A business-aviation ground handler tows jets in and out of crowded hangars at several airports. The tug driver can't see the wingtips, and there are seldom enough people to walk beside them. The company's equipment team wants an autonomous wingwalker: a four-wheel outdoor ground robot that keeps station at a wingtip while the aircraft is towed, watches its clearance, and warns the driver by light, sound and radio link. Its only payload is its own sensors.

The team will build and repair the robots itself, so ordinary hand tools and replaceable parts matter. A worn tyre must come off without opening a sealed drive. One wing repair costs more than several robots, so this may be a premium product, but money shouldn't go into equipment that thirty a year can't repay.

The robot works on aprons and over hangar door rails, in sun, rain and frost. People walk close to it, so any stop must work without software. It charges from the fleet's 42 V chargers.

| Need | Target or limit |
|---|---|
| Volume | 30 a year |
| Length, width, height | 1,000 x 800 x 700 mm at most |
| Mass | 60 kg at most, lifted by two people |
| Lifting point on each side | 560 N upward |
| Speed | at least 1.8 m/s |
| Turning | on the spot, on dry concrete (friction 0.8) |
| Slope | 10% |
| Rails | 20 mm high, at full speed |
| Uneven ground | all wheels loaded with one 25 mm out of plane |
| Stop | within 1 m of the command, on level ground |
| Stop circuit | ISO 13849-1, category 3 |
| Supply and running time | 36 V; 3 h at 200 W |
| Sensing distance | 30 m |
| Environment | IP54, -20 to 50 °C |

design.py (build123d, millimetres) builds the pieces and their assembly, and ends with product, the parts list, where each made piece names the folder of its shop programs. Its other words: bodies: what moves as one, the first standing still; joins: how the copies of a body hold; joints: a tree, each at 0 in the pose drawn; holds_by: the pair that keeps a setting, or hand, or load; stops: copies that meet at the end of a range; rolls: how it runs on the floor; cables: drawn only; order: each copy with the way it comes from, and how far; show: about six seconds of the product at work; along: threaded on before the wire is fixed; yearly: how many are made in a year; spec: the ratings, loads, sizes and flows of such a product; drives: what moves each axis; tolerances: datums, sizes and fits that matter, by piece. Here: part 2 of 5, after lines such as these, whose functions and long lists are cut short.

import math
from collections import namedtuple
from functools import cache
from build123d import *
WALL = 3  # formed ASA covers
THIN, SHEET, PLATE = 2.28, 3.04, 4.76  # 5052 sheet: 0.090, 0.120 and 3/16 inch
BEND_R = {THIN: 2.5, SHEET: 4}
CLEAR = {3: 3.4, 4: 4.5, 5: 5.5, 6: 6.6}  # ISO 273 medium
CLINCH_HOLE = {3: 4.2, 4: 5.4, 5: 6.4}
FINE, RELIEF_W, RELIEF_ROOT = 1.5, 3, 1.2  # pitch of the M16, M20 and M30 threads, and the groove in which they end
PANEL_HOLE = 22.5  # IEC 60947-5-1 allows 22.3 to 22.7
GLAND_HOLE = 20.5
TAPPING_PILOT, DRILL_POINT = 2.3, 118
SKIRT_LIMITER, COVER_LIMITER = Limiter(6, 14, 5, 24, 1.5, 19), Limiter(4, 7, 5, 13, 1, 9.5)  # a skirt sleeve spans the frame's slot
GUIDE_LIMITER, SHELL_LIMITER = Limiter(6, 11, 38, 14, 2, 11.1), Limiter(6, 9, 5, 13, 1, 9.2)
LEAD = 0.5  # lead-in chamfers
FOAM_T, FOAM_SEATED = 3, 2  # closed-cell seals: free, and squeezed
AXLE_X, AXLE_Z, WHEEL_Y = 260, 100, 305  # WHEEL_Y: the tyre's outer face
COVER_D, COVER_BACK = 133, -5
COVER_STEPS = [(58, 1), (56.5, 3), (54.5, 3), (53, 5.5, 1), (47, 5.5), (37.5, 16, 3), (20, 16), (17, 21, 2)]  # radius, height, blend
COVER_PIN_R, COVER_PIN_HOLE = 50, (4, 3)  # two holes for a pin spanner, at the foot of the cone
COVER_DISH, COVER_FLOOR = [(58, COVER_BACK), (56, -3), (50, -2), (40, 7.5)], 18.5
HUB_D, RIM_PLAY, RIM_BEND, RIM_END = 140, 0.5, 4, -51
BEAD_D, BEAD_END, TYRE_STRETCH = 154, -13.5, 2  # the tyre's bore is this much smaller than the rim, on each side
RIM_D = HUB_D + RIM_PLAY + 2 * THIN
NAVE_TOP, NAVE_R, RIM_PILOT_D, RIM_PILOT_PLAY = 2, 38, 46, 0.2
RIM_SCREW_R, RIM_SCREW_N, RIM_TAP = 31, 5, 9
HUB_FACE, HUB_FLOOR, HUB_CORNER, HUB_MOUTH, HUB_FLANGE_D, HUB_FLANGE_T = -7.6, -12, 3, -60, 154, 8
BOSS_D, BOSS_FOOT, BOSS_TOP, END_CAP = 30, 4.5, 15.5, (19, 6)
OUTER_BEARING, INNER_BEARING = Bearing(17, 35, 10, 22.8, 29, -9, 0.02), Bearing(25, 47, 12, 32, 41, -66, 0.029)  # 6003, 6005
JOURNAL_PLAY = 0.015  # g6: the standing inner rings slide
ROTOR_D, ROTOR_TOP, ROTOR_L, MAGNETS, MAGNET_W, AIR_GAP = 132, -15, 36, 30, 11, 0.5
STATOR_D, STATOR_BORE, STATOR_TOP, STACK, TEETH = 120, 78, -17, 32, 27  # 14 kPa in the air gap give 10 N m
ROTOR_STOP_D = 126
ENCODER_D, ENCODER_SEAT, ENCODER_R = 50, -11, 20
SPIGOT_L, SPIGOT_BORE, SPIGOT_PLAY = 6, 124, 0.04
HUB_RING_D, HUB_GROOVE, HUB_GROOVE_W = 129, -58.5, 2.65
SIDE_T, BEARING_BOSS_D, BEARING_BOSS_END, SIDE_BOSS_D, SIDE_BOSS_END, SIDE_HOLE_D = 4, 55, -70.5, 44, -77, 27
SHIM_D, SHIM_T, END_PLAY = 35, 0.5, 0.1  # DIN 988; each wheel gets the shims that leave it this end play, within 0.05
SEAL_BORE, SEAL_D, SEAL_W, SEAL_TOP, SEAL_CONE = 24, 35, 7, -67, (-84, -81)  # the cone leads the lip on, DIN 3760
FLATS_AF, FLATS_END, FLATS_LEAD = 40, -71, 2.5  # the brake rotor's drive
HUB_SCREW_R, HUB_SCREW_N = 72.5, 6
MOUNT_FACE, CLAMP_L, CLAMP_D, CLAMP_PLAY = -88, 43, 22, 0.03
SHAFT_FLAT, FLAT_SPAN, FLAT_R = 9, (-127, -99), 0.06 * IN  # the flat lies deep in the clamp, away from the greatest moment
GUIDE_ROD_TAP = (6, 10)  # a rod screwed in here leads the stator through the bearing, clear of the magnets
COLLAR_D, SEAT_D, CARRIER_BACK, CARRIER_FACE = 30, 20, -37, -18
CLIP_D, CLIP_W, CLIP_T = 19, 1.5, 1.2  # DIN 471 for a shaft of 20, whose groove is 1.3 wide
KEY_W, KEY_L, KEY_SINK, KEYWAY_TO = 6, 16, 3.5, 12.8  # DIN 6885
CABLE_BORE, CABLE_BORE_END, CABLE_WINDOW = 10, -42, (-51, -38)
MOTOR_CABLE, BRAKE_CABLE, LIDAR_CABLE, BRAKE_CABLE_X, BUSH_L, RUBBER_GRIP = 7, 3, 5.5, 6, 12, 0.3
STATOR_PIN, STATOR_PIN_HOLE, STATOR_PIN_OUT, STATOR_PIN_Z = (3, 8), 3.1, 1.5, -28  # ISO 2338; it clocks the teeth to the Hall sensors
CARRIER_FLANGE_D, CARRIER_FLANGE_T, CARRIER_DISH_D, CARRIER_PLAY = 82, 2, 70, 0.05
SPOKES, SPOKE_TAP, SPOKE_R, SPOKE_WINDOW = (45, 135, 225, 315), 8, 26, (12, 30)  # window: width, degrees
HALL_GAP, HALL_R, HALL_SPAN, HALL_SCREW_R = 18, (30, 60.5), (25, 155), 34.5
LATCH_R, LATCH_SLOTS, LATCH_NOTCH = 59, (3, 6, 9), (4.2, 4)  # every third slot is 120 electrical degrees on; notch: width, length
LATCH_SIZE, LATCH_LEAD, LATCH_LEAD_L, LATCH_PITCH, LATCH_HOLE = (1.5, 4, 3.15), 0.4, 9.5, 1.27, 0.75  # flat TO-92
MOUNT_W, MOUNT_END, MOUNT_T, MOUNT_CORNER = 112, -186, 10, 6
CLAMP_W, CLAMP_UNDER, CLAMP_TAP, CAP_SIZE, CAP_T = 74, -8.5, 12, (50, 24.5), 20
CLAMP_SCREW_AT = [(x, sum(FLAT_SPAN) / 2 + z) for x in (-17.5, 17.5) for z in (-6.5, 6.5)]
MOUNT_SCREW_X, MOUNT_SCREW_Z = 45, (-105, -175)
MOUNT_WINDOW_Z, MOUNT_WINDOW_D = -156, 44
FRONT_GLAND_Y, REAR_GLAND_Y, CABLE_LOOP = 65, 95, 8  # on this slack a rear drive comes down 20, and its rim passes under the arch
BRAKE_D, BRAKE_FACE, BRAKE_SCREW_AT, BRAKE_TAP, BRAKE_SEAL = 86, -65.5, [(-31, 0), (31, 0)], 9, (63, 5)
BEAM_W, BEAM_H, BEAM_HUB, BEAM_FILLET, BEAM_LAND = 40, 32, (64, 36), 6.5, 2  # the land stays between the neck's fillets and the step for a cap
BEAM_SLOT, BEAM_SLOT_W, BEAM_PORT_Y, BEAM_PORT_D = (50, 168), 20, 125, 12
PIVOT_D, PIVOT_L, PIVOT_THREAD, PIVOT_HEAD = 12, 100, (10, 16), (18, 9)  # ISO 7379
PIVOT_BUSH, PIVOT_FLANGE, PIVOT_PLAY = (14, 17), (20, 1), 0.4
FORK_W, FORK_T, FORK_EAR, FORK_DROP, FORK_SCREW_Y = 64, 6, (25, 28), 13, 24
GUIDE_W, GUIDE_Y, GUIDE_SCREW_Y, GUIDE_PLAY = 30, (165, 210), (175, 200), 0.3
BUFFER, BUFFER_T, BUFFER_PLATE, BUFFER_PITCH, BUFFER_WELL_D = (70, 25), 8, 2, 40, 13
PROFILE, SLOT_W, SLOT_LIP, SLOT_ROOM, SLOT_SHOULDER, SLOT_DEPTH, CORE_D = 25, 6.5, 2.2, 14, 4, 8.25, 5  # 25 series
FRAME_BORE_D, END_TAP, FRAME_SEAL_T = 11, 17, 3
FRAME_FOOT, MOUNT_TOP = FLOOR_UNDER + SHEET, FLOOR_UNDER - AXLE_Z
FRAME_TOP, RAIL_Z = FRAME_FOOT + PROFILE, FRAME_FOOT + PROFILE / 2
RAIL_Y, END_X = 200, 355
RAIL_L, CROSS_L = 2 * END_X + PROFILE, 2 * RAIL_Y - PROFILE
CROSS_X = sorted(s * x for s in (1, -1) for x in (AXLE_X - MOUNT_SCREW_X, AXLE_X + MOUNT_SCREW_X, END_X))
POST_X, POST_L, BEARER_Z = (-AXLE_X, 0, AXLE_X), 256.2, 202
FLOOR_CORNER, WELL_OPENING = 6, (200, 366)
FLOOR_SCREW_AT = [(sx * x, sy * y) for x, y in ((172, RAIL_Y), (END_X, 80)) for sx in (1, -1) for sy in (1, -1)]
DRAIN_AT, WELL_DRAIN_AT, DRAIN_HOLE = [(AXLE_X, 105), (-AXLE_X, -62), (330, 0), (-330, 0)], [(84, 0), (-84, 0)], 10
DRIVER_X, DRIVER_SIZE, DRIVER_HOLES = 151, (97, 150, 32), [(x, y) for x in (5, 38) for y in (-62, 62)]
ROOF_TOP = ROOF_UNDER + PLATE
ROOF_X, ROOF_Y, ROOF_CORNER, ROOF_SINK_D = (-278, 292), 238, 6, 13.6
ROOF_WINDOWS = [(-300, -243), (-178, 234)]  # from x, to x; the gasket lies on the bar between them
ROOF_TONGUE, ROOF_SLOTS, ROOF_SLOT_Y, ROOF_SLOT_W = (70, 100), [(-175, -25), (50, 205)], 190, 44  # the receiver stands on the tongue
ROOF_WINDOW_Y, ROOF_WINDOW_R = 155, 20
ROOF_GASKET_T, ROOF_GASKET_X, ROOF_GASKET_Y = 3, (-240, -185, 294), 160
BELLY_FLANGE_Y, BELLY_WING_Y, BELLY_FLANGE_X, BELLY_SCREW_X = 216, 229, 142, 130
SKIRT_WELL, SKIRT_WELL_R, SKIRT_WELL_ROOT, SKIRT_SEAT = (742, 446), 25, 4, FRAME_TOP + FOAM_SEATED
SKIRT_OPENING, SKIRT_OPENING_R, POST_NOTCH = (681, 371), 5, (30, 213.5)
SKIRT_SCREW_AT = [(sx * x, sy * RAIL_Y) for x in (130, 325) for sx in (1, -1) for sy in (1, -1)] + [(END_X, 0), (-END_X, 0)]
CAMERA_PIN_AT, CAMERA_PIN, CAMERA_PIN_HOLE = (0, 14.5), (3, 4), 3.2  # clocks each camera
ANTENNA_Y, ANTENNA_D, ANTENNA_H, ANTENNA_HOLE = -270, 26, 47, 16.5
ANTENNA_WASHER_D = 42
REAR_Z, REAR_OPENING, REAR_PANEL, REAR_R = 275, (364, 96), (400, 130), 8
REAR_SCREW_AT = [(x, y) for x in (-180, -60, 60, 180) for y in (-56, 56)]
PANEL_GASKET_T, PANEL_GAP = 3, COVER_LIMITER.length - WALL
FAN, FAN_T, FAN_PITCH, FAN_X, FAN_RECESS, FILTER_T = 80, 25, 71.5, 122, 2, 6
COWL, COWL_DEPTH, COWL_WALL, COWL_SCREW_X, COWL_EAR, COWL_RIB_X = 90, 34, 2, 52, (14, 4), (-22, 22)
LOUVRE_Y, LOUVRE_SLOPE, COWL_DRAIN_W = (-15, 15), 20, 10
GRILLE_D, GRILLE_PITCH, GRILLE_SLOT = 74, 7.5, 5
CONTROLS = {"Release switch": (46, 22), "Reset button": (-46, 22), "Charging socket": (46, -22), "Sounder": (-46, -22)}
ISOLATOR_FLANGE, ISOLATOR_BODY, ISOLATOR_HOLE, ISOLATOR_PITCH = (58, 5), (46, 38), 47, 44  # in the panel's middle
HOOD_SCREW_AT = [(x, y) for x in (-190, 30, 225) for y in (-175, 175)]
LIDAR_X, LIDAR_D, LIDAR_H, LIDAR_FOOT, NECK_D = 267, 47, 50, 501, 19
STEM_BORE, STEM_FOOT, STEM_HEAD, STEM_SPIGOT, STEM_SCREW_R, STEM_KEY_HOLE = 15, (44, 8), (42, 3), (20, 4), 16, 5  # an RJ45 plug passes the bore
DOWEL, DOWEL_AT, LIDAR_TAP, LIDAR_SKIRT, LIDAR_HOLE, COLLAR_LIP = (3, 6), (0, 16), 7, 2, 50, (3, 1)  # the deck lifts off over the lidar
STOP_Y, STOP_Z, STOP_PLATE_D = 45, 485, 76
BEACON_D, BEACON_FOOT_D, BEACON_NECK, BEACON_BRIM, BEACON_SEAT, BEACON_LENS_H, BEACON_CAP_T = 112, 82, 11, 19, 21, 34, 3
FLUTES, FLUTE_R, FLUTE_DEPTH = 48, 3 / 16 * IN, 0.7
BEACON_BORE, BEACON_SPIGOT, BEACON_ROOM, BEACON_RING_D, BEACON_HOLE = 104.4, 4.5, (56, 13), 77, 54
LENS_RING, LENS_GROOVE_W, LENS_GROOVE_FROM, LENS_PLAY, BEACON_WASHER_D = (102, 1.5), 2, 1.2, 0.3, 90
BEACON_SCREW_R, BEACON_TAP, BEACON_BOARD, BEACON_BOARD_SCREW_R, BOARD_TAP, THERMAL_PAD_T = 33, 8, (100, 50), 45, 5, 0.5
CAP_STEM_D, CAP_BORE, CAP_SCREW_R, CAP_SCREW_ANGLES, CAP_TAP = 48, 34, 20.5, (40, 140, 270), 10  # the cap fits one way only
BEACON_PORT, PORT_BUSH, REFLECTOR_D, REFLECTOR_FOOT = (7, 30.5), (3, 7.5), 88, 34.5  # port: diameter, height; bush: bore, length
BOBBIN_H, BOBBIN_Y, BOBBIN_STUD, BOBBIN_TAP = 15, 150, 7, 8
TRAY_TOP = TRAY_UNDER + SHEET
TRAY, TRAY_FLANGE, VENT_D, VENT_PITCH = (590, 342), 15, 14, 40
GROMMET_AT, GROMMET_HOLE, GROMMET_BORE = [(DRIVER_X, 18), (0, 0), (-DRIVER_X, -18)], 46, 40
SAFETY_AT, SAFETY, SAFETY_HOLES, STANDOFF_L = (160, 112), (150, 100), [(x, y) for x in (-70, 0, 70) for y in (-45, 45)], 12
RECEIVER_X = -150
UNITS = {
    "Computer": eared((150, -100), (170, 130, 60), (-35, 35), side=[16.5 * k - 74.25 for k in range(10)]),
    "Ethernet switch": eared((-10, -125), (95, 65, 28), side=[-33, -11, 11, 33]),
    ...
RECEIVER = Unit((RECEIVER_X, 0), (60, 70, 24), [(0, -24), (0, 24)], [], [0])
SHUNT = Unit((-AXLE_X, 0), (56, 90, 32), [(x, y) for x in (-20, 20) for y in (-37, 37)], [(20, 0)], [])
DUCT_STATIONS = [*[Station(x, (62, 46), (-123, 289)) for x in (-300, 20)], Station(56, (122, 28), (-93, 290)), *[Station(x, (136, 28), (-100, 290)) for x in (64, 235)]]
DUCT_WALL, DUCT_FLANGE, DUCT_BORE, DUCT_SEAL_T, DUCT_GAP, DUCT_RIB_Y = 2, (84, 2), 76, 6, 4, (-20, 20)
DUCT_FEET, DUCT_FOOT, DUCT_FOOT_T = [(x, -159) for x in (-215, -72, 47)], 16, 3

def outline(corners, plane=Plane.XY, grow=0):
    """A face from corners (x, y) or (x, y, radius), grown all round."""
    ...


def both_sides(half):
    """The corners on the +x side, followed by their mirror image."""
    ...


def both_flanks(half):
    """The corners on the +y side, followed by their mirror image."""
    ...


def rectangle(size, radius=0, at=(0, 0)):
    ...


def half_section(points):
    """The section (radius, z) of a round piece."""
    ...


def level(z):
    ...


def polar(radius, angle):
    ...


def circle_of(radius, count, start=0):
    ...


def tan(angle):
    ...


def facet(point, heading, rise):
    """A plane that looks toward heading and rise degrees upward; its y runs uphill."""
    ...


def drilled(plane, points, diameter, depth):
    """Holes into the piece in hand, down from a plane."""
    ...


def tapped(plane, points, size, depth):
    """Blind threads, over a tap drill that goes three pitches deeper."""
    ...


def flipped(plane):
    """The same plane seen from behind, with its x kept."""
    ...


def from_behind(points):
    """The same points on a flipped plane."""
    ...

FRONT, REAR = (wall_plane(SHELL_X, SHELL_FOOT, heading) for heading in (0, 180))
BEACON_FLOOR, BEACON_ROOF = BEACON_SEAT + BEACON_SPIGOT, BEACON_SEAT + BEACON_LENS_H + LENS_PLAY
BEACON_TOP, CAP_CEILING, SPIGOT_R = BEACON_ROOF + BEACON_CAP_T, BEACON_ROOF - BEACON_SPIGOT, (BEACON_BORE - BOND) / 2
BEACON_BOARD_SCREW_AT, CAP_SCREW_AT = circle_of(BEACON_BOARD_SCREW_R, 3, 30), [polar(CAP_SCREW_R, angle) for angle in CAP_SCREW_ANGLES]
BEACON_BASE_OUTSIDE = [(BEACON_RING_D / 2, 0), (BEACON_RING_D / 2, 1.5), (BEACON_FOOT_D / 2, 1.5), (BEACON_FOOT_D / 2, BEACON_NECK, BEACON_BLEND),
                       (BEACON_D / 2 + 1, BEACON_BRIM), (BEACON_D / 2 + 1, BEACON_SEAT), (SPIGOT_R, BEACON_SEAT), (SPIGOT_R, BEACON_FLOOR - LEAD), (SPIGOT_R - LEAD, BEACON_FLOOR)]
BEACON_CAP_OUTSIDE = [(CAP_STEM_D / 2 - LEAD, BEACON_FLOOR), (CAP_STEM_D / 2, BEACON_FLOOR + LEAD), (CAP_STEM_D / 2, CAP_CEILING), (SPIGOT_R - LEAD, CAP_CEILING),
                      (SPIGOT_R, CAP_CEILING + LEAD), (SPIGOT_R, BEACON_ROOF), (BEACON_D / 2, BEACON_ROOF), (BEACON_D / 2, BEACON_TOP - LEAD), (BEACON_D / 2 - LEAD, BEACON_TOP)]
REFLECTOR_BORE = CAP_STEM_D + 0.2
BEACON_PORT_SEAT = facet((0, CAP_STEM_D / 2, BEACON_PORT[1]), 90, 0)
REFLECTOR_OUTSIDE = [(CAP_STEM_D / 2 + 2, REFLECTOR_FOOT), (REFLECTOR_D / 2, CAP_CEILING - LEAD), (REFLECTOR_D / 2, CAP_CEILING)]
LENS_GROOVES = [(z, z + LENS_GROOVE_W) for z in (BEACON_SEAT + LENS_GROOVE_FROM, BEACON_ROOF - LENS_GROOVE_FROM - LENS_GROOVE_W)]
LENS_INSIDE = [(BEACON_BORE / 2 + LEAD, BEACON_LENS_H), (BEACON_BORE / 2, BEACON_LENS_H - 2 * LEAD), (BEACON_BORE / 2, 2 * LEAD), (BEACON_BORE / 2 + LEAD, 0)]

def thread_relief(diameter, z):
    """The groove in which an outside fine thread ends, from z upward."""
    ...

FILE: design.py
def make_beacon_base():
    with BuildPart() as base:
        revolve(half_section([(0, 0), *BEACON_BASE_OUTSIDE, (0, BEACON_FLOOR)]), Axis.Z)
        add(ring(BEACON_D, LENS_RING[0], *LENS_GROOVES[0]), mode=Mode.SUBTRACT)
        drilled(flipped(Plane.XY), [(0, 0)], *BEACON_ROOM)
        drilled(level(BEACON_FLOOR), [(0, 0)], CAP_BORE, BEACON_FLOOR)
        drilled(level(BEACON_FLOOR), CAP_SCREW_AT, CLEAR[3], BEACON_FLOOR)
        tapped(flipped(Plane.XY), circle_of(BEACON_SCREW_R, 3), 4, BEACON_TAP)
        tapped(level(BEACON_FLOOR), BEACON_BOARD_SCREW_AT, 3, BOARD_TAP)
    return base.part


FLUTE_AT = circle_of(BEACON_D / 2 + FLUTE_R - FLUTE_DEPTH, FLUTES)


def make_beacon_lens():
    with BuildPart() as lens:
        revolve(half_section([(BEACON_D / 2, 0), (BEACON_D / 2, BEACON_LENS_H), *LENS_INSIDE]), Axis.Z)
        drilled(level(BEACON_LENS_H), FLUTE_AT, 2 * FLUTE_R, BEACON_LENS_H)
    return lens.part


def make_beacon_washer():  # spreads the beacon's screws under the deck
    with BuildPart() as washer:
        add(ring(BEACON_WASHER_D, BEACON_HOLE, 0, THIN))
        drilled(level(THIN), circle_of(BEACON_SCREW_R, 3), CLEAR[4], THIN)
    return washer.part


def make_beacon_cap():
    """The lid of the beacon, whose hollow stem is screwed to the base from below; the lens stands between the two on O-rings."""
    with BuildPart() as cap:
        revolve(half_section([(0, CAP_CEILING), (CAP_BORE / 2, CAP_CEILING), (CAP_BORE / 2, BEACON_FLOOR), *BEACON_CAP_OUTSIDE, (0, BEACON_TOP)]), Axis.Z)
        add(ring(BEACON_D, LENS_RING[0], *LENS_GROOVES[1]), mode=Mode.SUBTRACT)
        drilled(level(BEACON_TOP), [(0, 0)], GLAND_HOLE, BEACON_TOP - CAP_CEILING)
        drilled(level(BEACON_TOP), [CAMERA_PIN_AT], CAMERA_PIN_HOLE, CAMERA_PIN[1])
        drilled(BEACON_PORT_SEAT, [(0, 0)], BEACON_PORT[0], CAP_STEM_D / 2)
        tapped(flipped(level(BEACON_FLOOR)), from_behind(CAP_SCREW_AT), 3, CAP_TAP)
    return cap.part


def make_beacon_reflector():  # a polished cone that turns the LEDs' light to the horizon
    with BuildPart() as reflector:
        revolve(half_section([(REFLECTOR_BORE / 2, REFLECTOR_FOOT), *REFLECTOR_OUTSIDE, (REFLECTOR_BORE / 2, CAP_CEILING)]), Axis.Z)
    return reflector.part


STEM_NECK_TOP = LIDAR_FOOT + LIDAR_SKIRT - ROOF_TOP
STEM_TOP = STEM_NECK_TOP + STEM_HEAD[1]
STEM_HEAD_OUTSIDE = [(STEM_HEAD[0] / 2 - LEAD, STEM_TOP), (STEM_HEAD[0] / 2, STEM_TOP - LEAD), (STEM_HEAD[0] / 2, STEM_NECK_TOP)]
STEM_FOOT_OUTSIDE = [(STEM_SPIGOT[0] / 2 - LEAD, -STEM_SPIGOT[1]), (STEM_SPIGOT[0] / 2, LEAD - STEM_SPIGOT[1]), (STEM_SPIGOT[0] / 2, 0), (STEM_FOOT[0] / 2, 0), (STEM_FOOT[0] / 2, STEM_FOOT[1])]
STEM_SCREW_AT, LIDAR_SCREW_AT = circle_of(STEM_SCREW_R, 3, 180), circle_of(STEM_SCREW_R, 3)


def make_lidar_stem():
    """A spool, piloted and dowelled at both ends; a straight key reaches the lidar's screws through its foot."""
    with BuildPart() as stem:
        revolve(half_section([(STEM_BORE / 2, STEM_TOP), *STEM_HEAD_OUTSIDE, (NECK_D / 2, STEM_NECK_TOP), (NECK_D / 2, STEM_FOOT[1]), *reversed(STEM_FOOT_OUTSIDE),
                              (STEM_BORE / 2, -STEM_SPIGOT[1])]), Axis.Z)
        drilled(level(STEM_FOOT[1]), STEM_SCREW_AT, 4, STEM_FOOT[1])
        drilled(level(STEM_FOOT[1]), LIDAR_SCREW_AT, STEM_KEY_HOLE, STEM_FOOT[1])
        drilled(level(STEM_TOP), LIDAR_SCREW_AT, CLEAR[3], STEM_HEAD[1])
        drilled(level(STEM_TOP), [DOWEL_AT], DOWEL[0], STEM_TOP)
    return stem.part


def ring(outer_d, inner_d, z0, z1):
    with BuildPart() as part:
        with BuildSketch(level(z0)):
            Circle(outer_d / 2)
            Circle(inner_d / 2, mode=Mode.SUBTRACT)
        extrude(amount=z1 - z0)
    return part.part


def make_antenna_washer():  # takes a knock on the antenna to the walls of its boss
    return ring(ANTENNA_WASHER_D, ANTENNA_HOLE, 0, THIN)


def make_stop_plate():  # the yellow ground of ISO 13850, which spreads a slam on the button
    return ring(STOP_PLATE_D, PANEL_HOLE, 0, THIN)


COVER_OUTSIDE = [*reversed(COVER_STEPS), (COVER_D / 2 - 1, COVER_STEPS[0][1]), (COVER_D / 2, COVER_STEPS[0][1] - 1), (COVER_D / 2, COVER_BACK)]
COVER_INSIDE = [*COVER_DISH, (BOSS_D / 2 + LEAD, COVER_DISH[-1][1]), (BOSS_D / 2, COVER_DISH[-1][1] + LEAD), (BOSS_D / 2, COVER_FLOOR)]
COVER_RELIEF_D, COVER_PIN_AT, COVER_PIN_FACE = BOSS_D + 1, circle_of(COVER_PIN_R, 2, 90), level(COVER_STEPS[3][1])


def make_hub_cover():
    with BuildPart() as cover:
        revolve(half_section([(0, COVER_STEPS[-1][1]), *COVER_OUTSIDE, *COVER_INSIDE, (0, COVER_FLOOR)]), Axis.Z)  # M30 x 1.5 inside
        drilled(level(COVER_FLOOR), [(0, 0)], COVER_RELIEF_D, RELIEF_W)
        drilled(COVER_PIN_FACE, COVER_PIN_AT, *COVER_PIN_HOLE)
    return cover.part


RIM_SCREW_AT = circle_of(RIM_SCREW_R, RIM_SCREW_N)


def rim_line(out):
    """The rim's section, so far outside the mandrel: nave, dish, bead and barrel."""
    shift, drop, rise = out * tan(45 / 2), NAVE_TOP - COVER_BACK + THIN, (BEAD_D - RIM_D) / 2
    barrel, convex, concave = RIM_D / 2 - THIN + out, RIM_BEND + out, RIM_BEND + THIN - out
    return [((RIM_PILOT_D + RIM_PILOT_PLAY) / 2, NAVE_TOP + out), (NAVE_R + shift, NAVE_TOP + out, convex), (NAVE_R + drop + shift, NAVE_TOP - drop + out, concave),
            (barrel + rise, NAVE_TOP - drop + out, convex), (barrel + rise, BEAD_END - shift, convex), (barrel, BEAD_END - rise - shift, concave), (barrel, RIM_END)]


def make_wheel_rim():
    """Carries the tyre between its bead and the hub's flange, and comes off with five screws while the motor stays shut."""
    with BuildPart() as rim:
        revolve(half_section([*rim_line(0), *reversed(rim_line(THIN))]), Axis.Z)
        drilled(level(NAVE_TOP + THIN), RIM_SCREW_AT, CLEAR[5], THIN)
    return rim.part


BEARING_TOP, HUB_FLANGE_TOP = OUTER_BEARING.z + OUTER_BEARING.width, HUB_MOUTH + HUB_FLANGE_T
OUTER_SEAT, INNER_SEAT = (bearing.d - bearing.press for bearing in (OUTER_BEARING, INNER_BEARING))
OUTER_JOURNAL, INNER_JOURNAL = (bearing.bore - JOURNAL_PLAY for bearing in (OUTER_BEARING, INNER_BEARING))
HUB_RELIEF, END_CAP_SEAT, NAVE_EDGE = BEARING_TOP + 1, BOSS_TOP - END_CAP[1], NAVE_R - RIM_BEND / 2
HUB_FRONT = [(BOSS_D / 2 - 1, BOSS_TOP), (BOSS_D / 2, BOSS_TOP - 1), (BOSS_D / 2, BOSS_FOOT), (RIM_PILOT_D / 2 - LEAD, BOSS_FOOT), (RIM_PILOT_D / 2, BOSS_FOOT - LEAD),
             (RIM_PILOT_D / 2, NAVE_TOP), (NAVE_EDGE, NAVE_TOP), (NAVE_EDGE + NAVE_TOP - HUB_FACE, HUB_FACE), (HUB_D / 2 - HUB_CORNER, HUB_FACE),
             (HUB_D / 2, HUB_FACE - HUB_CORNER), (HUB_D / 2, HUB_FLANGE_TOP), (HUB_FLANGE_D / 2, HUB_FLANGE_TOP)]
HUB_RIM = [(HUB_FLANGE_D / 2 - LEAD, HUB_MOUTH), (HUB_FLANGE_D / 2, HUB_MOUTH + LEAD)]
HUB_INSIDE = [(ROTOR_D / 2 + LEAD, HUB_MOUTH), (ROTOR_D / 2, HUB_MOUTH + 2 * LEAD), (ROTOR_D / 2, ROTOR_TOP), (ROTOR_STOP_D / 2, ROTOR_TOP), (ROTOR_STOP_D / 2, HUB_FLOOR),
              (ENCODER_D / 2, HUB_FLOOR), (ENCODER_D / 2, ENCODER_SEAT), (OUTER_SEAT / 2 + LEAD, ENCODER_SEAT), (OUTER_SEAT / 2, ENCODER_SEAT + LEAD),
              (OUTER_SEAT / 2, BEARING_TOP), (OUTER_BEARING.relief / 2, BEARING_TOP)]
ROD_WAY_D = OUTER_BEARING.bore + 0.5
END_CAP_BORE = [(END_CAP[0] / 2 + LEAD, BOSS_TOP), (END_CAP[0] / 2, BOSS_TOP - LEAD), (END_CAP[0] / 2, END_CAP_SEAT), (ROD_WAY_D / 2, END_CAP_SEAT)]
HUB_SCREW_AT = circle_of(HUB_SCREW_R, HUB_SCREW_N)


def make_wheel_hub():
    """The turning housing of the motor: the rim's seat, magnet seat and outer bearing seat."""
    with BuildPart() as hub:
        revolve(half_section([*HUB_FRONT, *reversed(HUB_RIM), *HUB_INSIDE, (OUTER_BEARING.relief / 2, HUB_RELIEF), (ROD_WAY_D / 2, HUB_RELIEF), *reversed(END_CAP_BORE)]), Axis.Z)
        thread_relief(BOSS_D, BOSS_FOOT)
        tapped(level(NAVE_TOP), RIM_SCREW_AT, 5, RIM_TAP)
        drilled(level(HUB_FLANGE_TOP), HUB_SCREW_AT, 4, HUB_FLANGE_T)
    return hub.part


SPIGOT_END, SPIGOT_D, SIDE_FACE = HUB_MOUTH + SPIGOT_L, ROTOR_D - SPIGOT_PLAY, HUB_MOUTH - SIDE_T
SIDE_SPIGOT = [(SPIGOT_D / 2 - LEAD, SPIGOT_END), (SPIGOT_D / 2, SPIGOT_END - LEAD), (SPIGOT_D / 2, HUB_MOUTH), (HUB_FLANGE_D / 2, HUB_MOUTH)]
SIDE_BACK = [(SIDE_BOSS_D / 2 - FLATS_LEAD, SIDE_BOSS_END), (SIDE_BOSS_D / 2, SIDE_BOSS_END + FLATS_LEAD), (SIDE_BOSS_D / 2, BEARING_BOSS_END), (BEARING_BOSS_D / 2 - LEAD, BEARING_BOSS_END),
             (BEARING_BOSS_D / 2, BEARING_BOSS_END + 3 * LEAD), (BEARING_BOSS_D / 2, SIDE_FACE), (HUB_FLANGE_D / 2 - LEAD, SIDE_FACE), (HUB_FLANGE_D / 2, SIDE_FACE + LEAD)]
SIDE_INSIDE = [(INNER_SEAT / 2 + LEAD, SPIGOT_END), (INNER_SEAT / 2, SPIGOT_END - LEAD), (INNER_SEAT / 2, INNER_BEARING.z), (INNER_BEARING.relief / 2, INNER_BEARING.z),
               (INNER_BEARING.relief / 2, SEAL_TOP), (SEAL_D / 2 + LEAD, SEAL_TOP), (SEAL_D / 2, SEAL_TOP - LEAD), (SEAL_D / 2, SEAL_TOP - SEAL_W), (SIDE_HOLE_D / 2, SEAL_TOP - SEAL_W)]


def make_side_plate():
    with BuildPart() as plate:
        revolve(half_section([(SIDE_HOLE_D / 2, SIDE_BOSS_END), *SIDE_BACK, *reversed(SIDE_SPIGOT), *SIDE_INSIDE]), Axis.Z)
        add(ring(HUB_FLANGE_D, HUB_RING_D, HUB_GROOVE, HUB_GROOVE + HUB_GROOVE_W), mode=Mode.SUBTRACT)
        add(ring(SPIGOT_BORE, BEARING_BOSS_D, HUB_MOUTH, SPIGOT_END), mode=Mode.SUBTRACT)
        for side in (1, -1):
            extrude(outline(rectangle((SIDE_BOSS_D, SIDE_BOSS_D), at=(0, side * (FLATS_AF + SIDE_BOSS_D) / 2)), level(FLATS_END)), SIDE_BOSS_END - FLATS_END, mode=Mode.SUBTRACT)
        drilled(level(HUB_MOUTH), HUB_SCREW_AT, CLEAR[4], SIDE_T)
    return plate.part


SHAFT_END, COLLAR_BACK = MOUNT_FACE - CLAMP_L, INNER_BEARING.z + INNER_BEARING.width + SHIM_T + END_PLAY
KEY_Z, CLIP_GROOVE = (CARRIER_BACK + CARRIER_FACE) / 2, CARRIER_FACE + CLIP_T + 0.1 - CLIP_W
STUB_D, CARRIER_SEAT_D = CLAMP_D - CLAMP_PLAY, SEAT_D - 0.02
SHAFT_FRONT = [(OUTER_JOURNAL / 2 - LEAD, BEARING_TOP), (OUTER_JOURNAL / 2, BEARING_TOP - LEAD), (OUTER_JOURNAL / 2, OUTER_BEARING.z), (CARRIER_SEAT_D / 2 - LEAD, OUTER_BEARING.z),
               (CARRIER_SEAT_D / 2, OUTER_BEARING.z - LEAD), (CARRIER_SEAT_D / 2, CARRIER_BACK), (COLLAR_D / 2, CARRIER_BACK)]
SHAFT_BACK = [(STUB_D / 2 - 2 * LEAD, SHAFT_END), (STUB_D / 2, SHAFT_END + 2 * LEAD), (STUB_D / 2, SEAL_CONE[0]), (SEAL_BORE / 2, SEAL_CONE[1]),
              (SEAL_BORE / 2, SEAL_TOP), (INNER_JOURNAL / 2, INNER_BEARING.z), (INNER_JOURNAL / 2, COLLAR_BACK), (COLLAR_D / 2, COLLAR_BACK)]
SHAFT_INSIDE = [(CABLE_BORE / 2, SHAFT_END), (CABLE_BORE / 2, CABLE_BORE_END), (0, CABLE_BORE_END + CABLE_BORE / 2 / tan(DRILL_POINT / 2))]
UNDERSIDE = Plane.XZ  # of a wheel's pieces: x stays x, y is the wheel's z, and it looks down


def make_wheel_shaft():
    """A 20 mm rail at full speed strikes the tyre with 2.6 kN, which is 150 MPa at the clamp's face.

    The wheel's inward thrust goes to the shoulder behind the outer bearing, and its outward thrust through the shim to the collar.
    """
    flat = [(-CLAMP_D, FLAT_SPAN[0]), (-SHAFT_FLAT, FLAT_SPAN[0], FLAT_R), (-SHAFT_FLAT, FLAT_SPAN[1], FLAT_R), (-CLAMP_D, FLAT_SPAN[1])]
    with BuildPart() as shaft:
        revolve(half_section([(0, BEARING_TOP), *SHAFT_FRONT, *reversed(SHAFT_BACK), *SHAFT_INSIDE]), Axis.Z)
        add(ring(COLLAR_D, CLIP_D, CLIP_GROOVE, CLIP_GROOVE + CLIP_W), mode=Mode.SUBTRACT)
        extrude(outline(flat, Plane.YZ), CLAMP_D, both=True, mode=Mode.SUBTRACT)
        with BuildSketch(UNDERSIDE.offset(SEAT_D / 2 - KEY_SINK)):
            with Locations((0, KEY_Z)):
                SlotOverall(KEY_L, KEY_W, rotation=90)
        extrude(amount=2 * KEY_SINK, mode=Mode.SUBTRACT)
        with BuildSketch(UNDERSIDE):
            with Locations((0, sum(CABLE_WINDOW) / 2)):
                SlotOverall(CABLE_WINDOW[1] - CABLE_WINDOW[0], CABLE_BORE + LEAD, rotation=90)
        extrude(amount=-COLLAR_D, mode=Mode.SUBTRACT)
        tapped(level(BEARING_TOP), [(0, 0)], *GUIDE_ROD_TAP)
    return shaft.part


CARRIER_D, CARRIER_TOP = STATOR_BORE - CARRIER_PLAY, STATOR_TOP + CARRIER_FLANGE_T
CARRIER_OUTSIDE = [(CARRIER_D / 2 - LEAD, CARRIER_BACK), (CARRIER_D / 2, CARRIER_BACK + LEAD), (CARRIER_D / 2, STATOR_TOP), (CARRIER_FLANGE_D / 2, STATOR_TOP), (CARRIER_FLANGE_D / 2, CARRIER_TOP)]
CARRIER_DISH = [(CARRIER_DISH_D / 2, CARRIER_TOP), (CARRIER_DISH_D / 2, CARRIER_FACE), (SEAT_D / 2, CARRIER_FACE)]
HALL_SCREW_AT, ENCODER_SCREW_AT = [polar(HALL_SCREW_R, angle) for angle in SPOKES[:2]], [polar(ENCODER_R, angle) for angle in SPOKES[2:]]
LATCH_ANGLES, LATCH_TOP = [360 * (slot + 0.5) / TEETH for slot in LATCH_SLOTS], STATOR_TOP - STACK + LATCH_NOTCH[1]
LATCH_SEATS = [Plane((*polar(LATCH_R, angle), LATCH_TOP), x_dir=(*polar(1, angle), 0), z_dir=(0, 0, 1)) for angle in LATCH_ANGLES]
LATCH_LEAD_AT = [(0, k * LATCH_PITCH) for k in (-1, 0, 1)]
SPOKE_WINDOW_AT = [angle + 45 for angle in SPOKES]
STATOR_PIN_SEAT, STATOR_PIN_DEPTH = facet((*polar(STATOR_BORE / 2, SPOKES[2]), STATOR_PIN_Z), SPOKES[2], 0), STATOR_PIN[1] - STATOR_PIN_OUT


def spoke_window(angle):
    width, span = SPOKE_WINDOW
    with BuildSketch() as window:
        SlotArc(Edge.make_circle(SPOKE_R, start_angle=angle - span / 2, end_angle=angle + span / 2), width)
    return window.sketch


def make_stator_carrier():
    with BuildPart() as carrier:
        revolve(half_section([(SEAT_D / 2, CARRIER_BACK), *CARRIER_OUTSIDE, *CARRIER_DISH]), Axis.Z)
        with BuildSketch(level(CARRIER_BACK)):
            add([spoke_window(angle) for angle in SPOKE_WINDOW_AT])
            with Locations((0, -KEYWAY_TO / 2)):
                Rectangle(KEY_W, KEYWAY_TO)
        extrude(amount=CARRIER_FACE - CARRIER_BACK, mode=Mode.SUBTRACT)
        tapped(flipped(level(CARRIER_BACK)), from_behind(HALL_SCREW_AT), 3, SPOKE_TAP)
        tapped(level(CARRIER_FACE), ENCODER_SCREW_AT, 3, SPOKE_TAP)
        drilled(STATOR_PIN_SEAT, [(0, 0)], STATOR_PIN_HOLE, STATOR_PIN_DEPTH)
    return carrier.part


MOUNT_UNDER, MOUNT_SCREW_AT = MOUNT_TOP - MOUNT_T, [(side * MOUNT_SCREW_X, z) for side in (1, -1) for z in MOUNT_SCREW_Z]
MOUNT_PLAN = rectangle((MOUNT_W, MOUNT_FACE - MOUNT_END), MOUNT_CORNER, (0, (MOUNT_FACE + MOUNT_END) / 2))
CLAMP_PLAN = rectangle((CLAMP_W, CLAMP_L), at=(0, MOUNT_FACE - CLAMP_L / 2))
CLAMP_BORE_L, CLAMP_DRILL, CLAMP_MOUTH_D = CLAMP_L + 14, CLAMP_D - 0.5, CLAMP_D + 4 * LEAD


def shaft_clamp(wheel):
    """Cuts the seat of a wheel's shaft, and the holes for its cap and brake, into the piece in hand."""
    face = wheel.offset(MOUNT_FACE)
    with Locations(face):
        CounterSinkHole(CLAMP_D / 2, CLAMP_MOUTH_D / 2, CLAMP_BORE_L, counter_sink_angle=90)
    with Locations(face.offset(-CLAMP_BORE_L)):
        Cone(0, CLAMP_DRILL / 2, CLAMP_DRILL / 2 / tan(DRILL_POINT / 2), align=(Align.CENTER, Align.CENTER, Align.MAX), mode=Mode.SUBTRACT)
    drilled(face, BRAKE_SCREW_AT, CLEAR[5], CLAMP_L)
    tapped(Plane(wheel.location * UNDERSIDE.offset(-CLAMP_UNDER).location), CLAMP_SCREW_AT, 6, CLAMP_TAP)


def make_wheel_mount():
    """The upper half of a rear shaft's clamp, bolted to the rail and two cross members."""
    with BuildPart() as mount:
        extrude(outline(MOUNT_PLAN, UNDERSIDE.offset(-MOUNT_TOP)), MOUNT_T)
        extrude(outline(CLAMP_PLAN, UNDERSIDE.offset(-MOUNT_UNDER)), MOUNT_UNDER - CLAMP_UNDER)
        shaft_clamp(Plane.XY)
        drilled(UNDERSIDE, MOUNT_SCREW_AT, CLEAR[6], MOUNT_TOP)
        drilled(UNDERSIDE, [(0, MOUNT_WINDOW_Z)], MOUNT_WINDOW_D, MOUNT_TOP)
    return mount.part


def make_clamp_cap():
    """Lies in the shaft's flat, which it holds against turning and pulling out, and stays half a millimetre clear of the mount.

    Its screws are drawn up crosswise to 8 N m, which gives 5 to 9 kN each, and bends it with 125 MPa at most.
    """
    with BuildPart() as cap:
        extrude(outline(rectangle(CAP_SIZE, at=(0, sum(FLAT_SPAN) / 2))), CAP_T)
        drilled(level(CAP_T), CLAMP_SCREW_AT, CLEAR[6], CAP_T)
    return cap.part


# The front axle's pieces are drawn about its pivot, with the robot's axes.
BEAM_END, BEAM_NECK = WHEEL_Y + MOUNT_FACE, WHEEL_Y + SHAFT_END
BEAM_LAND_X = BEAM_W / 2 + BEAM_FILLET  # the brake's lead passes beside the land
BEAM_STEP = both_sides([(BEAM_LAND_X, SHAFT_END + BEAM_LAND), (BEAM_LAND_X, SHAFT_END), (CLAMP_W / 2, SHAFT_END), (CLAMP_W / 2, MOUNT_FACE)])
BEAM_WHEELS = [Plane((0, side * WHEEL_Y, 0), x_dir=(-side, 0, 0), z_dir=(0, side, 0)) for side in (1, -1)]

BEAM_PLAN = both_sides(both_flanks([(CLAMP_W / 2, BEAM_END), (CLAMP_W / 2, BEAM_NECK), (BEAM_W / 2, BEAM_NECK, BEAM_FILLET),
                                    (BEAM_W / 2, BEAM_HUB[1] / 2, BEAM_FILLET), (BEAM_HUB[0] / 2, BEAM_HUB[1] / 2)]))


def make_axle_beam():
    """Clamps both front shafts; their cables run in its slots to glands near the pivot, where it moves 4 mm."""
    with BuildPart() as beam:
        extrude(outline(BEAM_PLAN), BEAM_H / 2, both=True)
        for side, wheel in zip((1, -1), BEAM_WHEELS):
            extrude(outline(BEAM_STEP, Plane(wheel.location * UNDERSIDE.offset(-CLAMP_UNDER).location)), BEAM_H, mode=Mode.SUBTRACT)
            with BuildSketch():
                with Locations((0, side * sum(BEAM_SLOT) / 2)):
                    SlotOverall(BEAM_SLOT[1] - BEAM_SLOT[0], BEAM_SLOT_W, rotation=90)
            extrude(amount=BEAM_H, both=True, mode=Mode.SUBTRACT)
            shaft_clamp(wheel)
        drilled(Plane.YZ.offset(CLAMP_W / 2), [(0, 0)], PIVOT_BUSH[0], CLAMP_W)
        drilled(Plane.YZ.offset(BEAM_W / 2), [(BEAM_PORT_Y, 0), (-BEAM_PORT_Y, 0)], BEAM_PORT_D, BEAM_W)
    return beam.part


FORK_GAP = BEAM_HUB[0] + 2 * PIVOT_FLANGE[1] + PIVOT_PLAY
FORK_L, FORK_SCREW_AT = FORK_GAP + 2 * FORK_EAR[0], rectangle((2 * MOUNT_SCREW_X, 2 * FORK_SCREW_Y))


def make_axle_fork():
    with BuildPart() as fork:
        extrude(outline(rectangle((FORK_L, FORK_W), MOUNT_CORNER), level(MOUNT_TOP)), -FORK_T)
        for side in (1, -1):
            extrude(outline(rectangle(FORK_EAR, at=(side * (FORK_GAP + FORK_EAR[0]) / 2, 0)), level(MOUNT_TOP)), -MOUNT_TOP - FORK_DROP)
        drilled(Plane.YZ.offset(FORK_L / 2), [(0, 0)], PIVOT_D, PIVOT_L)
        drilled(Plane.YZ.offset(FORK_L / 2), [(0, 0)], PIVOT_THREAD[0], FORK_L)
        drilled(level(MOUNT_TOP), FORK_SCREW_AT, CLEAR[6], FORK_T)
    return fork.part


GUIDE_X = CLAMP_W / 2 + GUIDE_PLAY + GUIDE_W / 2
GUIDE_HOLES = [(MOUNT_SCREW_X - GUIDE_X, y - sum(GUIDE_Y) / 2) for y in GUIDE_SCREW_Y]


def make_axle_guide():
    """One stands ahead of each end of the beam and one behind it: they take the wheels' push, and spare the pivot."""
    with BuildPart() as guide:
        extrude(outline(rectangle((GUIDE_W, GUIDE_Y[1] - GUIDE_Y[0]))), GUIDE_LIMITER.length)
        drilled(level(GUIDE_LIMITER.length), GUIDE_HOLES, GUIDE_LIMITER.hole, GUIDE_LIMITER.length)
    return guide.part


# ================================================================ Frame, all
def profile_corners():
    """The slotted section, side by side."""
    half = PROFILE / 2
    slot = [(SLOT_W / 2, half), (SLOT_W / 2, half - SLOT_LIP), (SLOT_ROOM / 2, half - SLOT_LIP), (SLOT_ROOM / 2, half - SLOT_SHOULDER),
            (SLOT_ROOM / 2 - SLOT_DEPTH + SLOT_SHOULDER, half - SLOT_DEPTH)]
    corners, side = [], [(half, half - 1), (half - 1, half), *both_sides(slot)]
    for _ in range(4):
        corners += side
        side = [(-y, x) for x, y in side]
    return corners


def slotted_profile(length):
    with BuildPart() as bar:
        extrude(outline(profile_corners(), level(-length / 2)), length)
        drilled(level(length / 2), [(0, 0)], CORE_D, length)
    return bar.part


def screw_seats(plane, points):
    """Cross holes for the frame's M6 end screws, counterbored to the floor of the slot."""
    drilled(plane.offset(PROFILE / 2), points, FRAME_BORE_D, SLOT_DEPTH)
    drilled(plane.offset(PROFILE / 2), points, CLEAR[6], PROFILE)


def tapped_ends(length):
    for end in (level(length / 2), flipped(level(-length / 2))):
        drilled(end, [(0, 0)], 6, END_TAP)


def make_rail():
    """Lies along z, with +x outward and +y up."""
    with BuildPart() as rail:
        add(slotted_profile(RAIL_L))
        screw_seats(Plane.YZ, [(0, z) for z in CROSS_X])
        screw_seats(Plane.XZ, [(0, z) for z in POST_X])
    return rail.part


def make_cross_member():
    with BuildPart() as member:
        add(slotted_profile(CROSS_L))
        tapped_ends(CROSS_L)
    return member.part


POST_HOLE = BEARER_Z - FRAME_TOP - POST_L / 2


def make_post():
    with BuildPart() as post:
        add(slotted_profile(POST_L))
        tapped_ends(POST_L)
        screw_seats(Plane.YZ, [(0, POST_HOLE)])
    return post.part


def wheel_plane(x, side):
    return Plane((x, side * WHEEL_Y, AXLE_Z), x_dir=(-side, 0, 0), z_dir=(0, side, 0))


WHEELS = {"front left": wheel_plane(AXLE_X, 1), "front right": wheel_plane(AXLE_X, -1), "rear left": wheel_plane(-AXLE_X, 1), "rear right": wheel_plane(-AXLE_X, -1)}
HUBS, PIVOT = list(WHEELS.values()), Plane((AXLE_X, 0, AXLE_Z))
FRONT_HUBS, REAR_HUBS = HUBS[:2], HUBS[2:]
GUIDE_SCREW_AT = [(AXLE_X + sx * MOUNT_SCREW_X, sy * y) for sy in (1, -1) for sx in (1, -1) for y in GUIDE_SCREW_Y]
AXLE_SCREW_AT = [*[tuple(hub.from_local_coords((x, 0, z)))[:2] for hub in REAR_HUBS for x, z in MOUNT_SCREW_AT], *GUIDE_SCREW_AT, *[(AXLE_X + x, y) for x, y in FORK_SCREW_AT]]
GLAND_DEPTHS = [(FRONT_GLAND_Y if hub in FRONT_HUBS else REAR_GLAND_Y) - WHEEL_Y for hub in HUBS]
GLAND_AT = [tuple(hub.from_local_coords((0, 0, z)))[:2] for hub, z in zip(HUBS, GLAND_DEPTHS)]
BUFFER_AT, BUFFER_HOLES = [(AXLE_X, RAIL_Y), (AXLE_X, -RAIL_Y)], [(BUFFER_PITCH / 2, 0), (-BUFFER_PITCH / 2, 0)]
BUFFER_SCREW_AT = [(x + shift, y) for x, y in BUFFER_AT for shift, _ in BUFFER_HOLES]
BELLY_SCREW_AT = [(sx * BELLY_SCREW_X, sy * RAIL_Y) for sx in (1, -1) for sy in (1, -1)]
UNDER_SCREW_AT = FLOOR_SCREW_AT + BELLY_SCREW_AT + AXLE_SCREW_AT + BUFFER_SCREW_AT
DRIVER_SCREW_AT = [(side * (DRIVER_X + x), side * y) for side in (1, -1) for x, y in DRIVER_HOLES]
SHUNT_SCREW_AT = [(SHUNT.at[0] + x, SHUNT.at[1] + y) for x, y in SHUNT.holes]


def make_frame_seal():
    """Shuts the slots at each end of the frame."""
    with BuildPart() as seal:
        extrude(outline(rectangle((2 * RAIL_Y + PROFILE, PROFILE), 1)), FRAME_SEAL_T)
    return seal.part


def make_floor_pan():
    with BuildPart() as pan:
        extrude(outline(rectangle((RAIL_L, 2 * RAIL_Y + PROFILE), FLOOR_CORNER)), SHEET)
        extrude(outline(rectangle(WELL_OPENING, FLOOR_CORNER)), SHEET, mode=Mode.SUBTRACT)
        drilled(level(SHEET), UNDER_SCREW_AT, CLEAR[6], SHEET)
        drilled(level(SHEET), DRAIN_AT, DRAIN_HOLE, SHEET)
        drilled(level(SHEET), GLAND_AT, GLAND_HOLE, SHEET)
        drilled(level(SHEET), DRIVER_SCREW_AT + SHUNT_SCREW_AT, CLEAR[4], SHEET)
    return pan.part


POST_AT = [(x, side * RAIL_Y) for side in (1, -1) for x in POST_X]


def make_skirt_gasket():
    """Lies between frame and skirt, and hugs each post, outer slot and all."""
    post = both_sides([(PROFILE / 2, -PROFILE), (PROFILE / 2, PROFILE / 2 - 1), (PROFILE / 2 - 1, PROFILE / 2), (SLOT_W / 2, PROFILE / 2), (SLOT_W / 2, PROFILE / 2 - SLOT_SHOULDER)])
    with BuildPart() as gasket:
        extrude(outline(rectangle((RAIL_L + 2 * FRAME_SEAL_T, SKIRT_WELL[1] - 2 * SKIRT_WELL_ROOT), FLOOR_CORNER)), FOAM_T)
        extrude(outline(rectangle(SKIRT_OPENING, SKIRT_OPENING_R)), FOAM_T, mode=Mode.SUBTRACT)
        for x, y in POST_AT:
            extrude(outline([(x + u, y + v * math.copysign(1, y)) for u, v in post]), FOAM_T, both=True, mode=Mode.SUBTRACT)
        drilled(level(FOAM_T), SKIRT_SCREW_AT, SKIRT_LIMITER.d - RUBBER_GRIP, FOAM_T)
    return gasket.part


RECEIVER_SCREW_AT = [(RECEIVER_X + x, y) for x, y in RECEIVER.holes]
STEM_SEAT = Plane((LIDAR_X, 0, PLATE))


def make_roof_plate():
    """The sensor bridge: it ties the six posts and carries shell, deck, lidar and receiver."""
    with BuildPart() as plate:
        extrude(outline(rectangle((ROOF_X[1] - ROOF_X[0], 2 * ROOF_Y), ROOF_CORNER, (sum(ROOF_X) / 2, 0))), PLATE)
        for start, end in ROOF_WINDOWS:
            extrude(outline(rectangle((end - start, 2 * ROOF_WINDOW_Y), ROOF_WINDOW_R, ((start + end) / 2, 0))), PLATE, mode=Mode.SUBTRACT)
        extrude(outline(rectangle(ROOF_TONGUE, ROOF_CORNER, RECEIVER.at)), PLATE)
        for start, end in ROOF_SLOTS:
            for side in (1, -1):
                extrude(outline(rectangle((end - start, ROOF_SLOT_W), ROOF_WINDOW_R, ((start + end) / 2, side * ROOF_SLOT_Y))), PLATE, mode=Mode.SUBTRACT)
        drilled(STEM_SEAT, [(0, 0)], STEM_SPIGOT[0] + 0.2, PLATE)
        drilled(STEM_SEAT, STEM_SCREW_AT, CLEAR[4], PLATE)
        drilled(STEM_SEAT, [DOWEL_AT], DOWEL[0] + 0.1, PLATE)
        drilled(level(PLATE), RECEIVER_SCREW_AT, CLEAR[5], PLATE)
        drilled(level(PLATE), HOOD_SCREW_AT, 4, PLATE)
        with Locations(level(PLATE)), Locations(*POST_AT):
            CounterSinkHole(CLEAR[6] / 2, ROOF_SINK_D / 2, counter_sink_angle=90)
    return plate.part


def make_roof_gasket():
    """Lies under the seam between shell and deck; its two ends butt on the hood's seal, which closes the ring round the nose."""
    back, inner, front = ROOF_GASKET_X
    with BuildPart() as gasket:
        extrude(outline(both_flanks([(inner, ROOF_GASKET_Y, 10), (front, ROOF_GASKET_Y), (front, ROOF_Y), (back, ROOF_Y, ROOF_CORNER)])), ROOF_GASKET_T)
        drilled(level(ROOF_GASKET_T), HOOD_SCREW_AT, COVER_LIMITER.d - RUBBER_GRIP, ROOF_GASKET_T)
    return gasket.part


BOBBIN_AT = [(sx * AXLE_X, sy * BOBBIN_Y) for sx in (1, -1) for sy in (1, -1)]
STANDOFF_AT = [(SAFETY_AT[0] + x, SAFETY_AT[1] + y) for x, y in SAFETY_HOLES]
UNIT_SCREW_AT = [(unit.at[0] + x, unit.at[1] + y) for unit in UNITS.values() for x, y in unit.holes]
UNIT_NUT_AT = [*UNIT_SCREW_AT, *DUCT_FEET]
VENT_GRID = [(VENT_PITCH * (i - 6.5), VENT_PITCH * (j - 3.5)) for i in range(14) for j in range(8)]
VENT_AT = [vent for vent in VENT_GRID if all(math.dist(vent, hole) > VENT_D + 4 for hole in BOBBIN_AT + STANDOFF_AT + UNIT_NUT_AT)
           and all(math.dist(vent, hole) > GROMMET_HOLE - 4 for hole in GROMMET_AT)]


PANEL = Plane(REAR.location * Pos(0, REAR_Z, -WALL - PANEL_GAP))
FAN_AT = EXHAUST_AT, INTAKE_AT = (FAN_X, 0), (-FAN_X, 0)
DUCT_SEAT = Plane(PANEL.location * Pos(*EXHAUST_AT, -THIN - FAN_T - DUCT_GAP))
ISOLATOR_SCREW_AT = rectangle((ISOLATOR_PITCH, ISOLATOR_PITCH))
FAN_SCREW_AT = [(side * FAN_X + x, y) for side in (1, -1) for x, y in rectangle((FAN_PITCH, FAN_PITCH))]
COWL_SCREW_AT = [(side * FAN_X + x, 0) for side in (1, -1) for x in (-COWL_SCREW_X, COWL_SCREW_X)]
PANEL_NUT_AT = REAR_SCREW_AT + COWL_SCREW_AT + ISOLATOR_SCREW_AT


def make_rear_panel():
    with BuildPart() as panel:
        extrude(outline(rectangle(REAR_PANEL, REAR_R)), THIN)
        with BuildSketch():
            for side in (1, -1):
                for k in range(-4, 5):
                    with Locations((side * FAN_X, k * GRILLE_PITCH)):
                        SlotOverall(round(math.sqrt(GRILLE_D ** 2 - (2 * k * GRILLE_PITCH) ** 2)), GRILLE_SLOT)
        extrude(amount=THIN, mode=Mode.SUBTRACT)
        drilled(level(THIN), FAN_SCREW_AT, CLEAR[4], THIN)
        drilled(level(THIN), PANEL_NUT_AT, CLINCH_HOLE[4], THIN)
        drilled(level(THIN), [(0, 0)], ISOLATOR_HOLE, THIN)
        drilled(level(THIN), CONTROLS.values(), PANEL_HOLE, THIN)
    return panel.part


def make_panel_gasket():
    with BuildPart() as gasket:
        extrude(outline(rectangle(REAR_PANEL, REAR_R)), PANEL_GASKET_T)
        extrude(outline(rectangle(REAR_OPENING, REAR_R), grow=1), PANEL_GASKET_T, mode=Mode.SUBTRACT)
        drilled(level(PANEL_GASKET_T), REAR_SCREW_AT, COVER_LIMITER.d - RUBBER_GRIP, PANEL_GASKET_T)
    return gasket.part


COWL_ROOM, COWL_MAT = COWL - 2 * COWL_WALL, FILTER_T - 1
COWL_MOUTH = COWL_DEPTH - COWL_WALL - COWL_MAT


def make_fan_filter():
    """Lies outside the grille, in its cowl."""
    with BuildPart() as mat:
        extrude(outline(rectangle((COWL_ROOM, COWL_ROOM), 2)), FILTER_T)
        drilled(level(FILTER_T), rectangle((FAN_PITCH, FAN_PITCH)), 7.5, FILTER_T)
    return mat.part


def cowl_body(heading):
    """A rain hood with its mouth toward heading; two screws take it off, and its filter with it."""
    with BuildPart() as cowl:
        extrude(outline(rectangle((COWL, COWL), 2 + COWL_WALL)), COWL_DEPTH)
        with BuildSketch():
            SlotCenterToCenter(2 * COWL_SCREW_X, COWL_EAR[0])
        extrude(amount=COWL_EAR[1])
        extrude(outline(rectangle((COWL_ROOM, COWL_ROOM), 2)), COWL_MAT + COWL_MOUTH, mode=Mode.SUBTRACT)
        extrude(outline(rectangle((COWL_ROOM, COWL_ROOM), at=polar(COWL / 2, heading)), level(COWL_MAT)), COWL_MOUTH, mode=Mode.SUBTRACT)
        drilled(level(COWL_EAR[1]), [(-COWL_SCREW_X, 0), (COWL_SCREW_X, 0)], CLEAR[4], COWL_EAR[1])
    return cowl.part


def make_fan_cowl():
    """The intake, which is open only downward; its two ribs hold the filter on the grille."""
    with BuildPart() as cowl:
        add(cowl_body(-90))
        for x in COWL_RIB_X:
            extrude(outline(rectangle((COWL_WALL, COWL), at=(x, 0)), level(COWL_MAT)), COWL_MOUTH)
    return cowl.part


def make_exhaust_cowl():
    """Blows to the right, away from the intake; its two louvres shed the rain and hold the filter."""
    fall = COWL / 2 * tan(LOUVRE_SLOPE)
    with BuildPart() as cowl:
        add(cowl_body(0))
        for height in LOUVRE_Y:
            extrude(outline([(x, y - math.copysign(fall, x)) for x, y in rectangle((COWL, COWL_WALL), at=(0, height))], level(COWL_MAT)), COWL_MOUTH)
        extrude(outline(rectangle((COWL_DRAIN_W, COWL), at=(0, -COWL / 2))), COWL_MAT, mode=Mode.SUBTRACT)
    return cowl.part


def make_air_duct():
    """The only way out: the air crosses the tray to the nose, and is drawn back through the computer's fins to the exhaust fan."""
    computer, hood, (flange, flange_t) = UNITS["Computer"], DUCT_STATIONS[-1], DUCT_FLANGE
    (length, width, height), roof = computer.size, hood.at[1] + hood.size[1] / 2 - DUCT_WALL
    mouth = rectangle([DUCT_BORE + 2 * DUCT_WALL + 1] * 2, 4)
    sections = [(mouth, DUCT_SEAT.offset(-flange_t)), *[(rectangle(size, 4), facet((x, *at), 180, 0)) for x, size, at in DUCT_STATIONS]]
    with BuildPart() as duct:
        for grow, mode in ((0, Mode.ADD), (-DUCT_WALL, Mode.SUBTRACT)):
            loft([outline(*section, grow) for section in sections], ruled=True, mode=mode)
        extrude(outline(rectangle((2 * length + 1, hood.size[0] - 2 * DUCT_WALL), at=(computer.at[0] + length / 2, computer.at[1])), level(TRAY_TOP)), height, mode=Mode.SUBTRACT)
        for y in DUCT_RIB_Y:
            extrude(outline(rectangle((length - 10, DUCT_WALL), at=(computer.at[0], computer.at[1] + y)), level(roof)), TRAY_TOP + height - roof)
        extrude(outline(rectangle((flange, flange), 4), DUCT_SEAT), -flange_t)
        drilled(DUCT_SEAT, [(0, 0)], DUCT_BORE, flange_t)
        for at in DUCT_FEET:
            foot = Plane((*at, TRAY_TOP))
            extrude(outline(rectangle((DUCT_FOOT, DUCT_FOOT)), foot), DUCT_FOOT_T)
            extrude(outline(rectangle((DUCT_FOOT, DUCT_FOOT_T), at=(0, (DUCT_FOOT - DUCT_FOOT_T) / 2)), foot), height)
            drilled(foot.offset(DUCT_FOOT_T), [(0, 0)], CLEAR[5], DUCT_FOOT_T)
    return duct.part


def make_duct_seal():
    """The fan slides onto it as the shell is lowered."""
    with BuildPart() as seal:
        extrude(outline(rectangle((DUCT_FLANGE[0], DUCT_FLANGE[0]), 4)), DUCT_SEAL_T)
        drilled(level(DUCT_SEAL_T), [(0, 0)], DUCT_BORE, DUCT_SEAL_T)
    return seal.part


# ================================================================ Bent sheet
# A leg starts at a point of its parent and runs toward heading; its corners and holes (x, y, diameter, length) count from the end of the bend.
Leg = namedtuple("Leg", "at heading angle corners holes legs")


def flat_leg(plane, corners, holes, thickness):
    with BuildSketch(plane) as flat:
        add(outline(corners))
        for x, y, diameter, length in holes:
            with Locations((x, y)):
                if length > diameter:
                    SlotOverall(length, diameter, rotation=90, mode=Mode.SUBTRACT)
                else:
                    Circle(diameter / 2, mode=Mode.SUBTRACT)
    extrude(flat.sketch, thickness, dir=plane.z_dir)


def fold(plane, leg, thickness):
    """Adds a bend and its leg to the piece in hand; a positive angle folds up."""
    origin = plane.from_local_coords((*leg.at, 0))
    edge = Plane(origin, x_dir=plane.from_local_coords((*polar(1, leg.heading - 90), 0)) - plane.origin, z_dir=plane.z_dir)
    hinge = Axis(origin + edge.z_dir * (BEND_R[thickness] + thickness if leg.angle > 0 else -BEND_R[thickness]), edge.x_dir * math.copysign(1, leg.angle))
    cut_end = outline(rectangle((2 * leg.corners[0][0], thickness), at=(0, thickness / 2)), Plane(origin, x_dir=edge.x_dir, z_dir=-edge.y_dir))
    revolve(cut_end, hinge, abs(leg.angle))
    turned = Plane(hinge.position + (origin - hinge.position).rotate(Axis((0, 0, 0), hinge.direction), abs(leg.angle)),
                   x_dir=edge.x_dir, z_dir=edge.z_dir.rotate(Axis((0, 0, 0), hinge.direction), abs(leg.angle)))
    flat_leg(turned, leg.corners, leg.holes, thickness)
    for child in leg.legs:
        fold(turned, child, thickness)
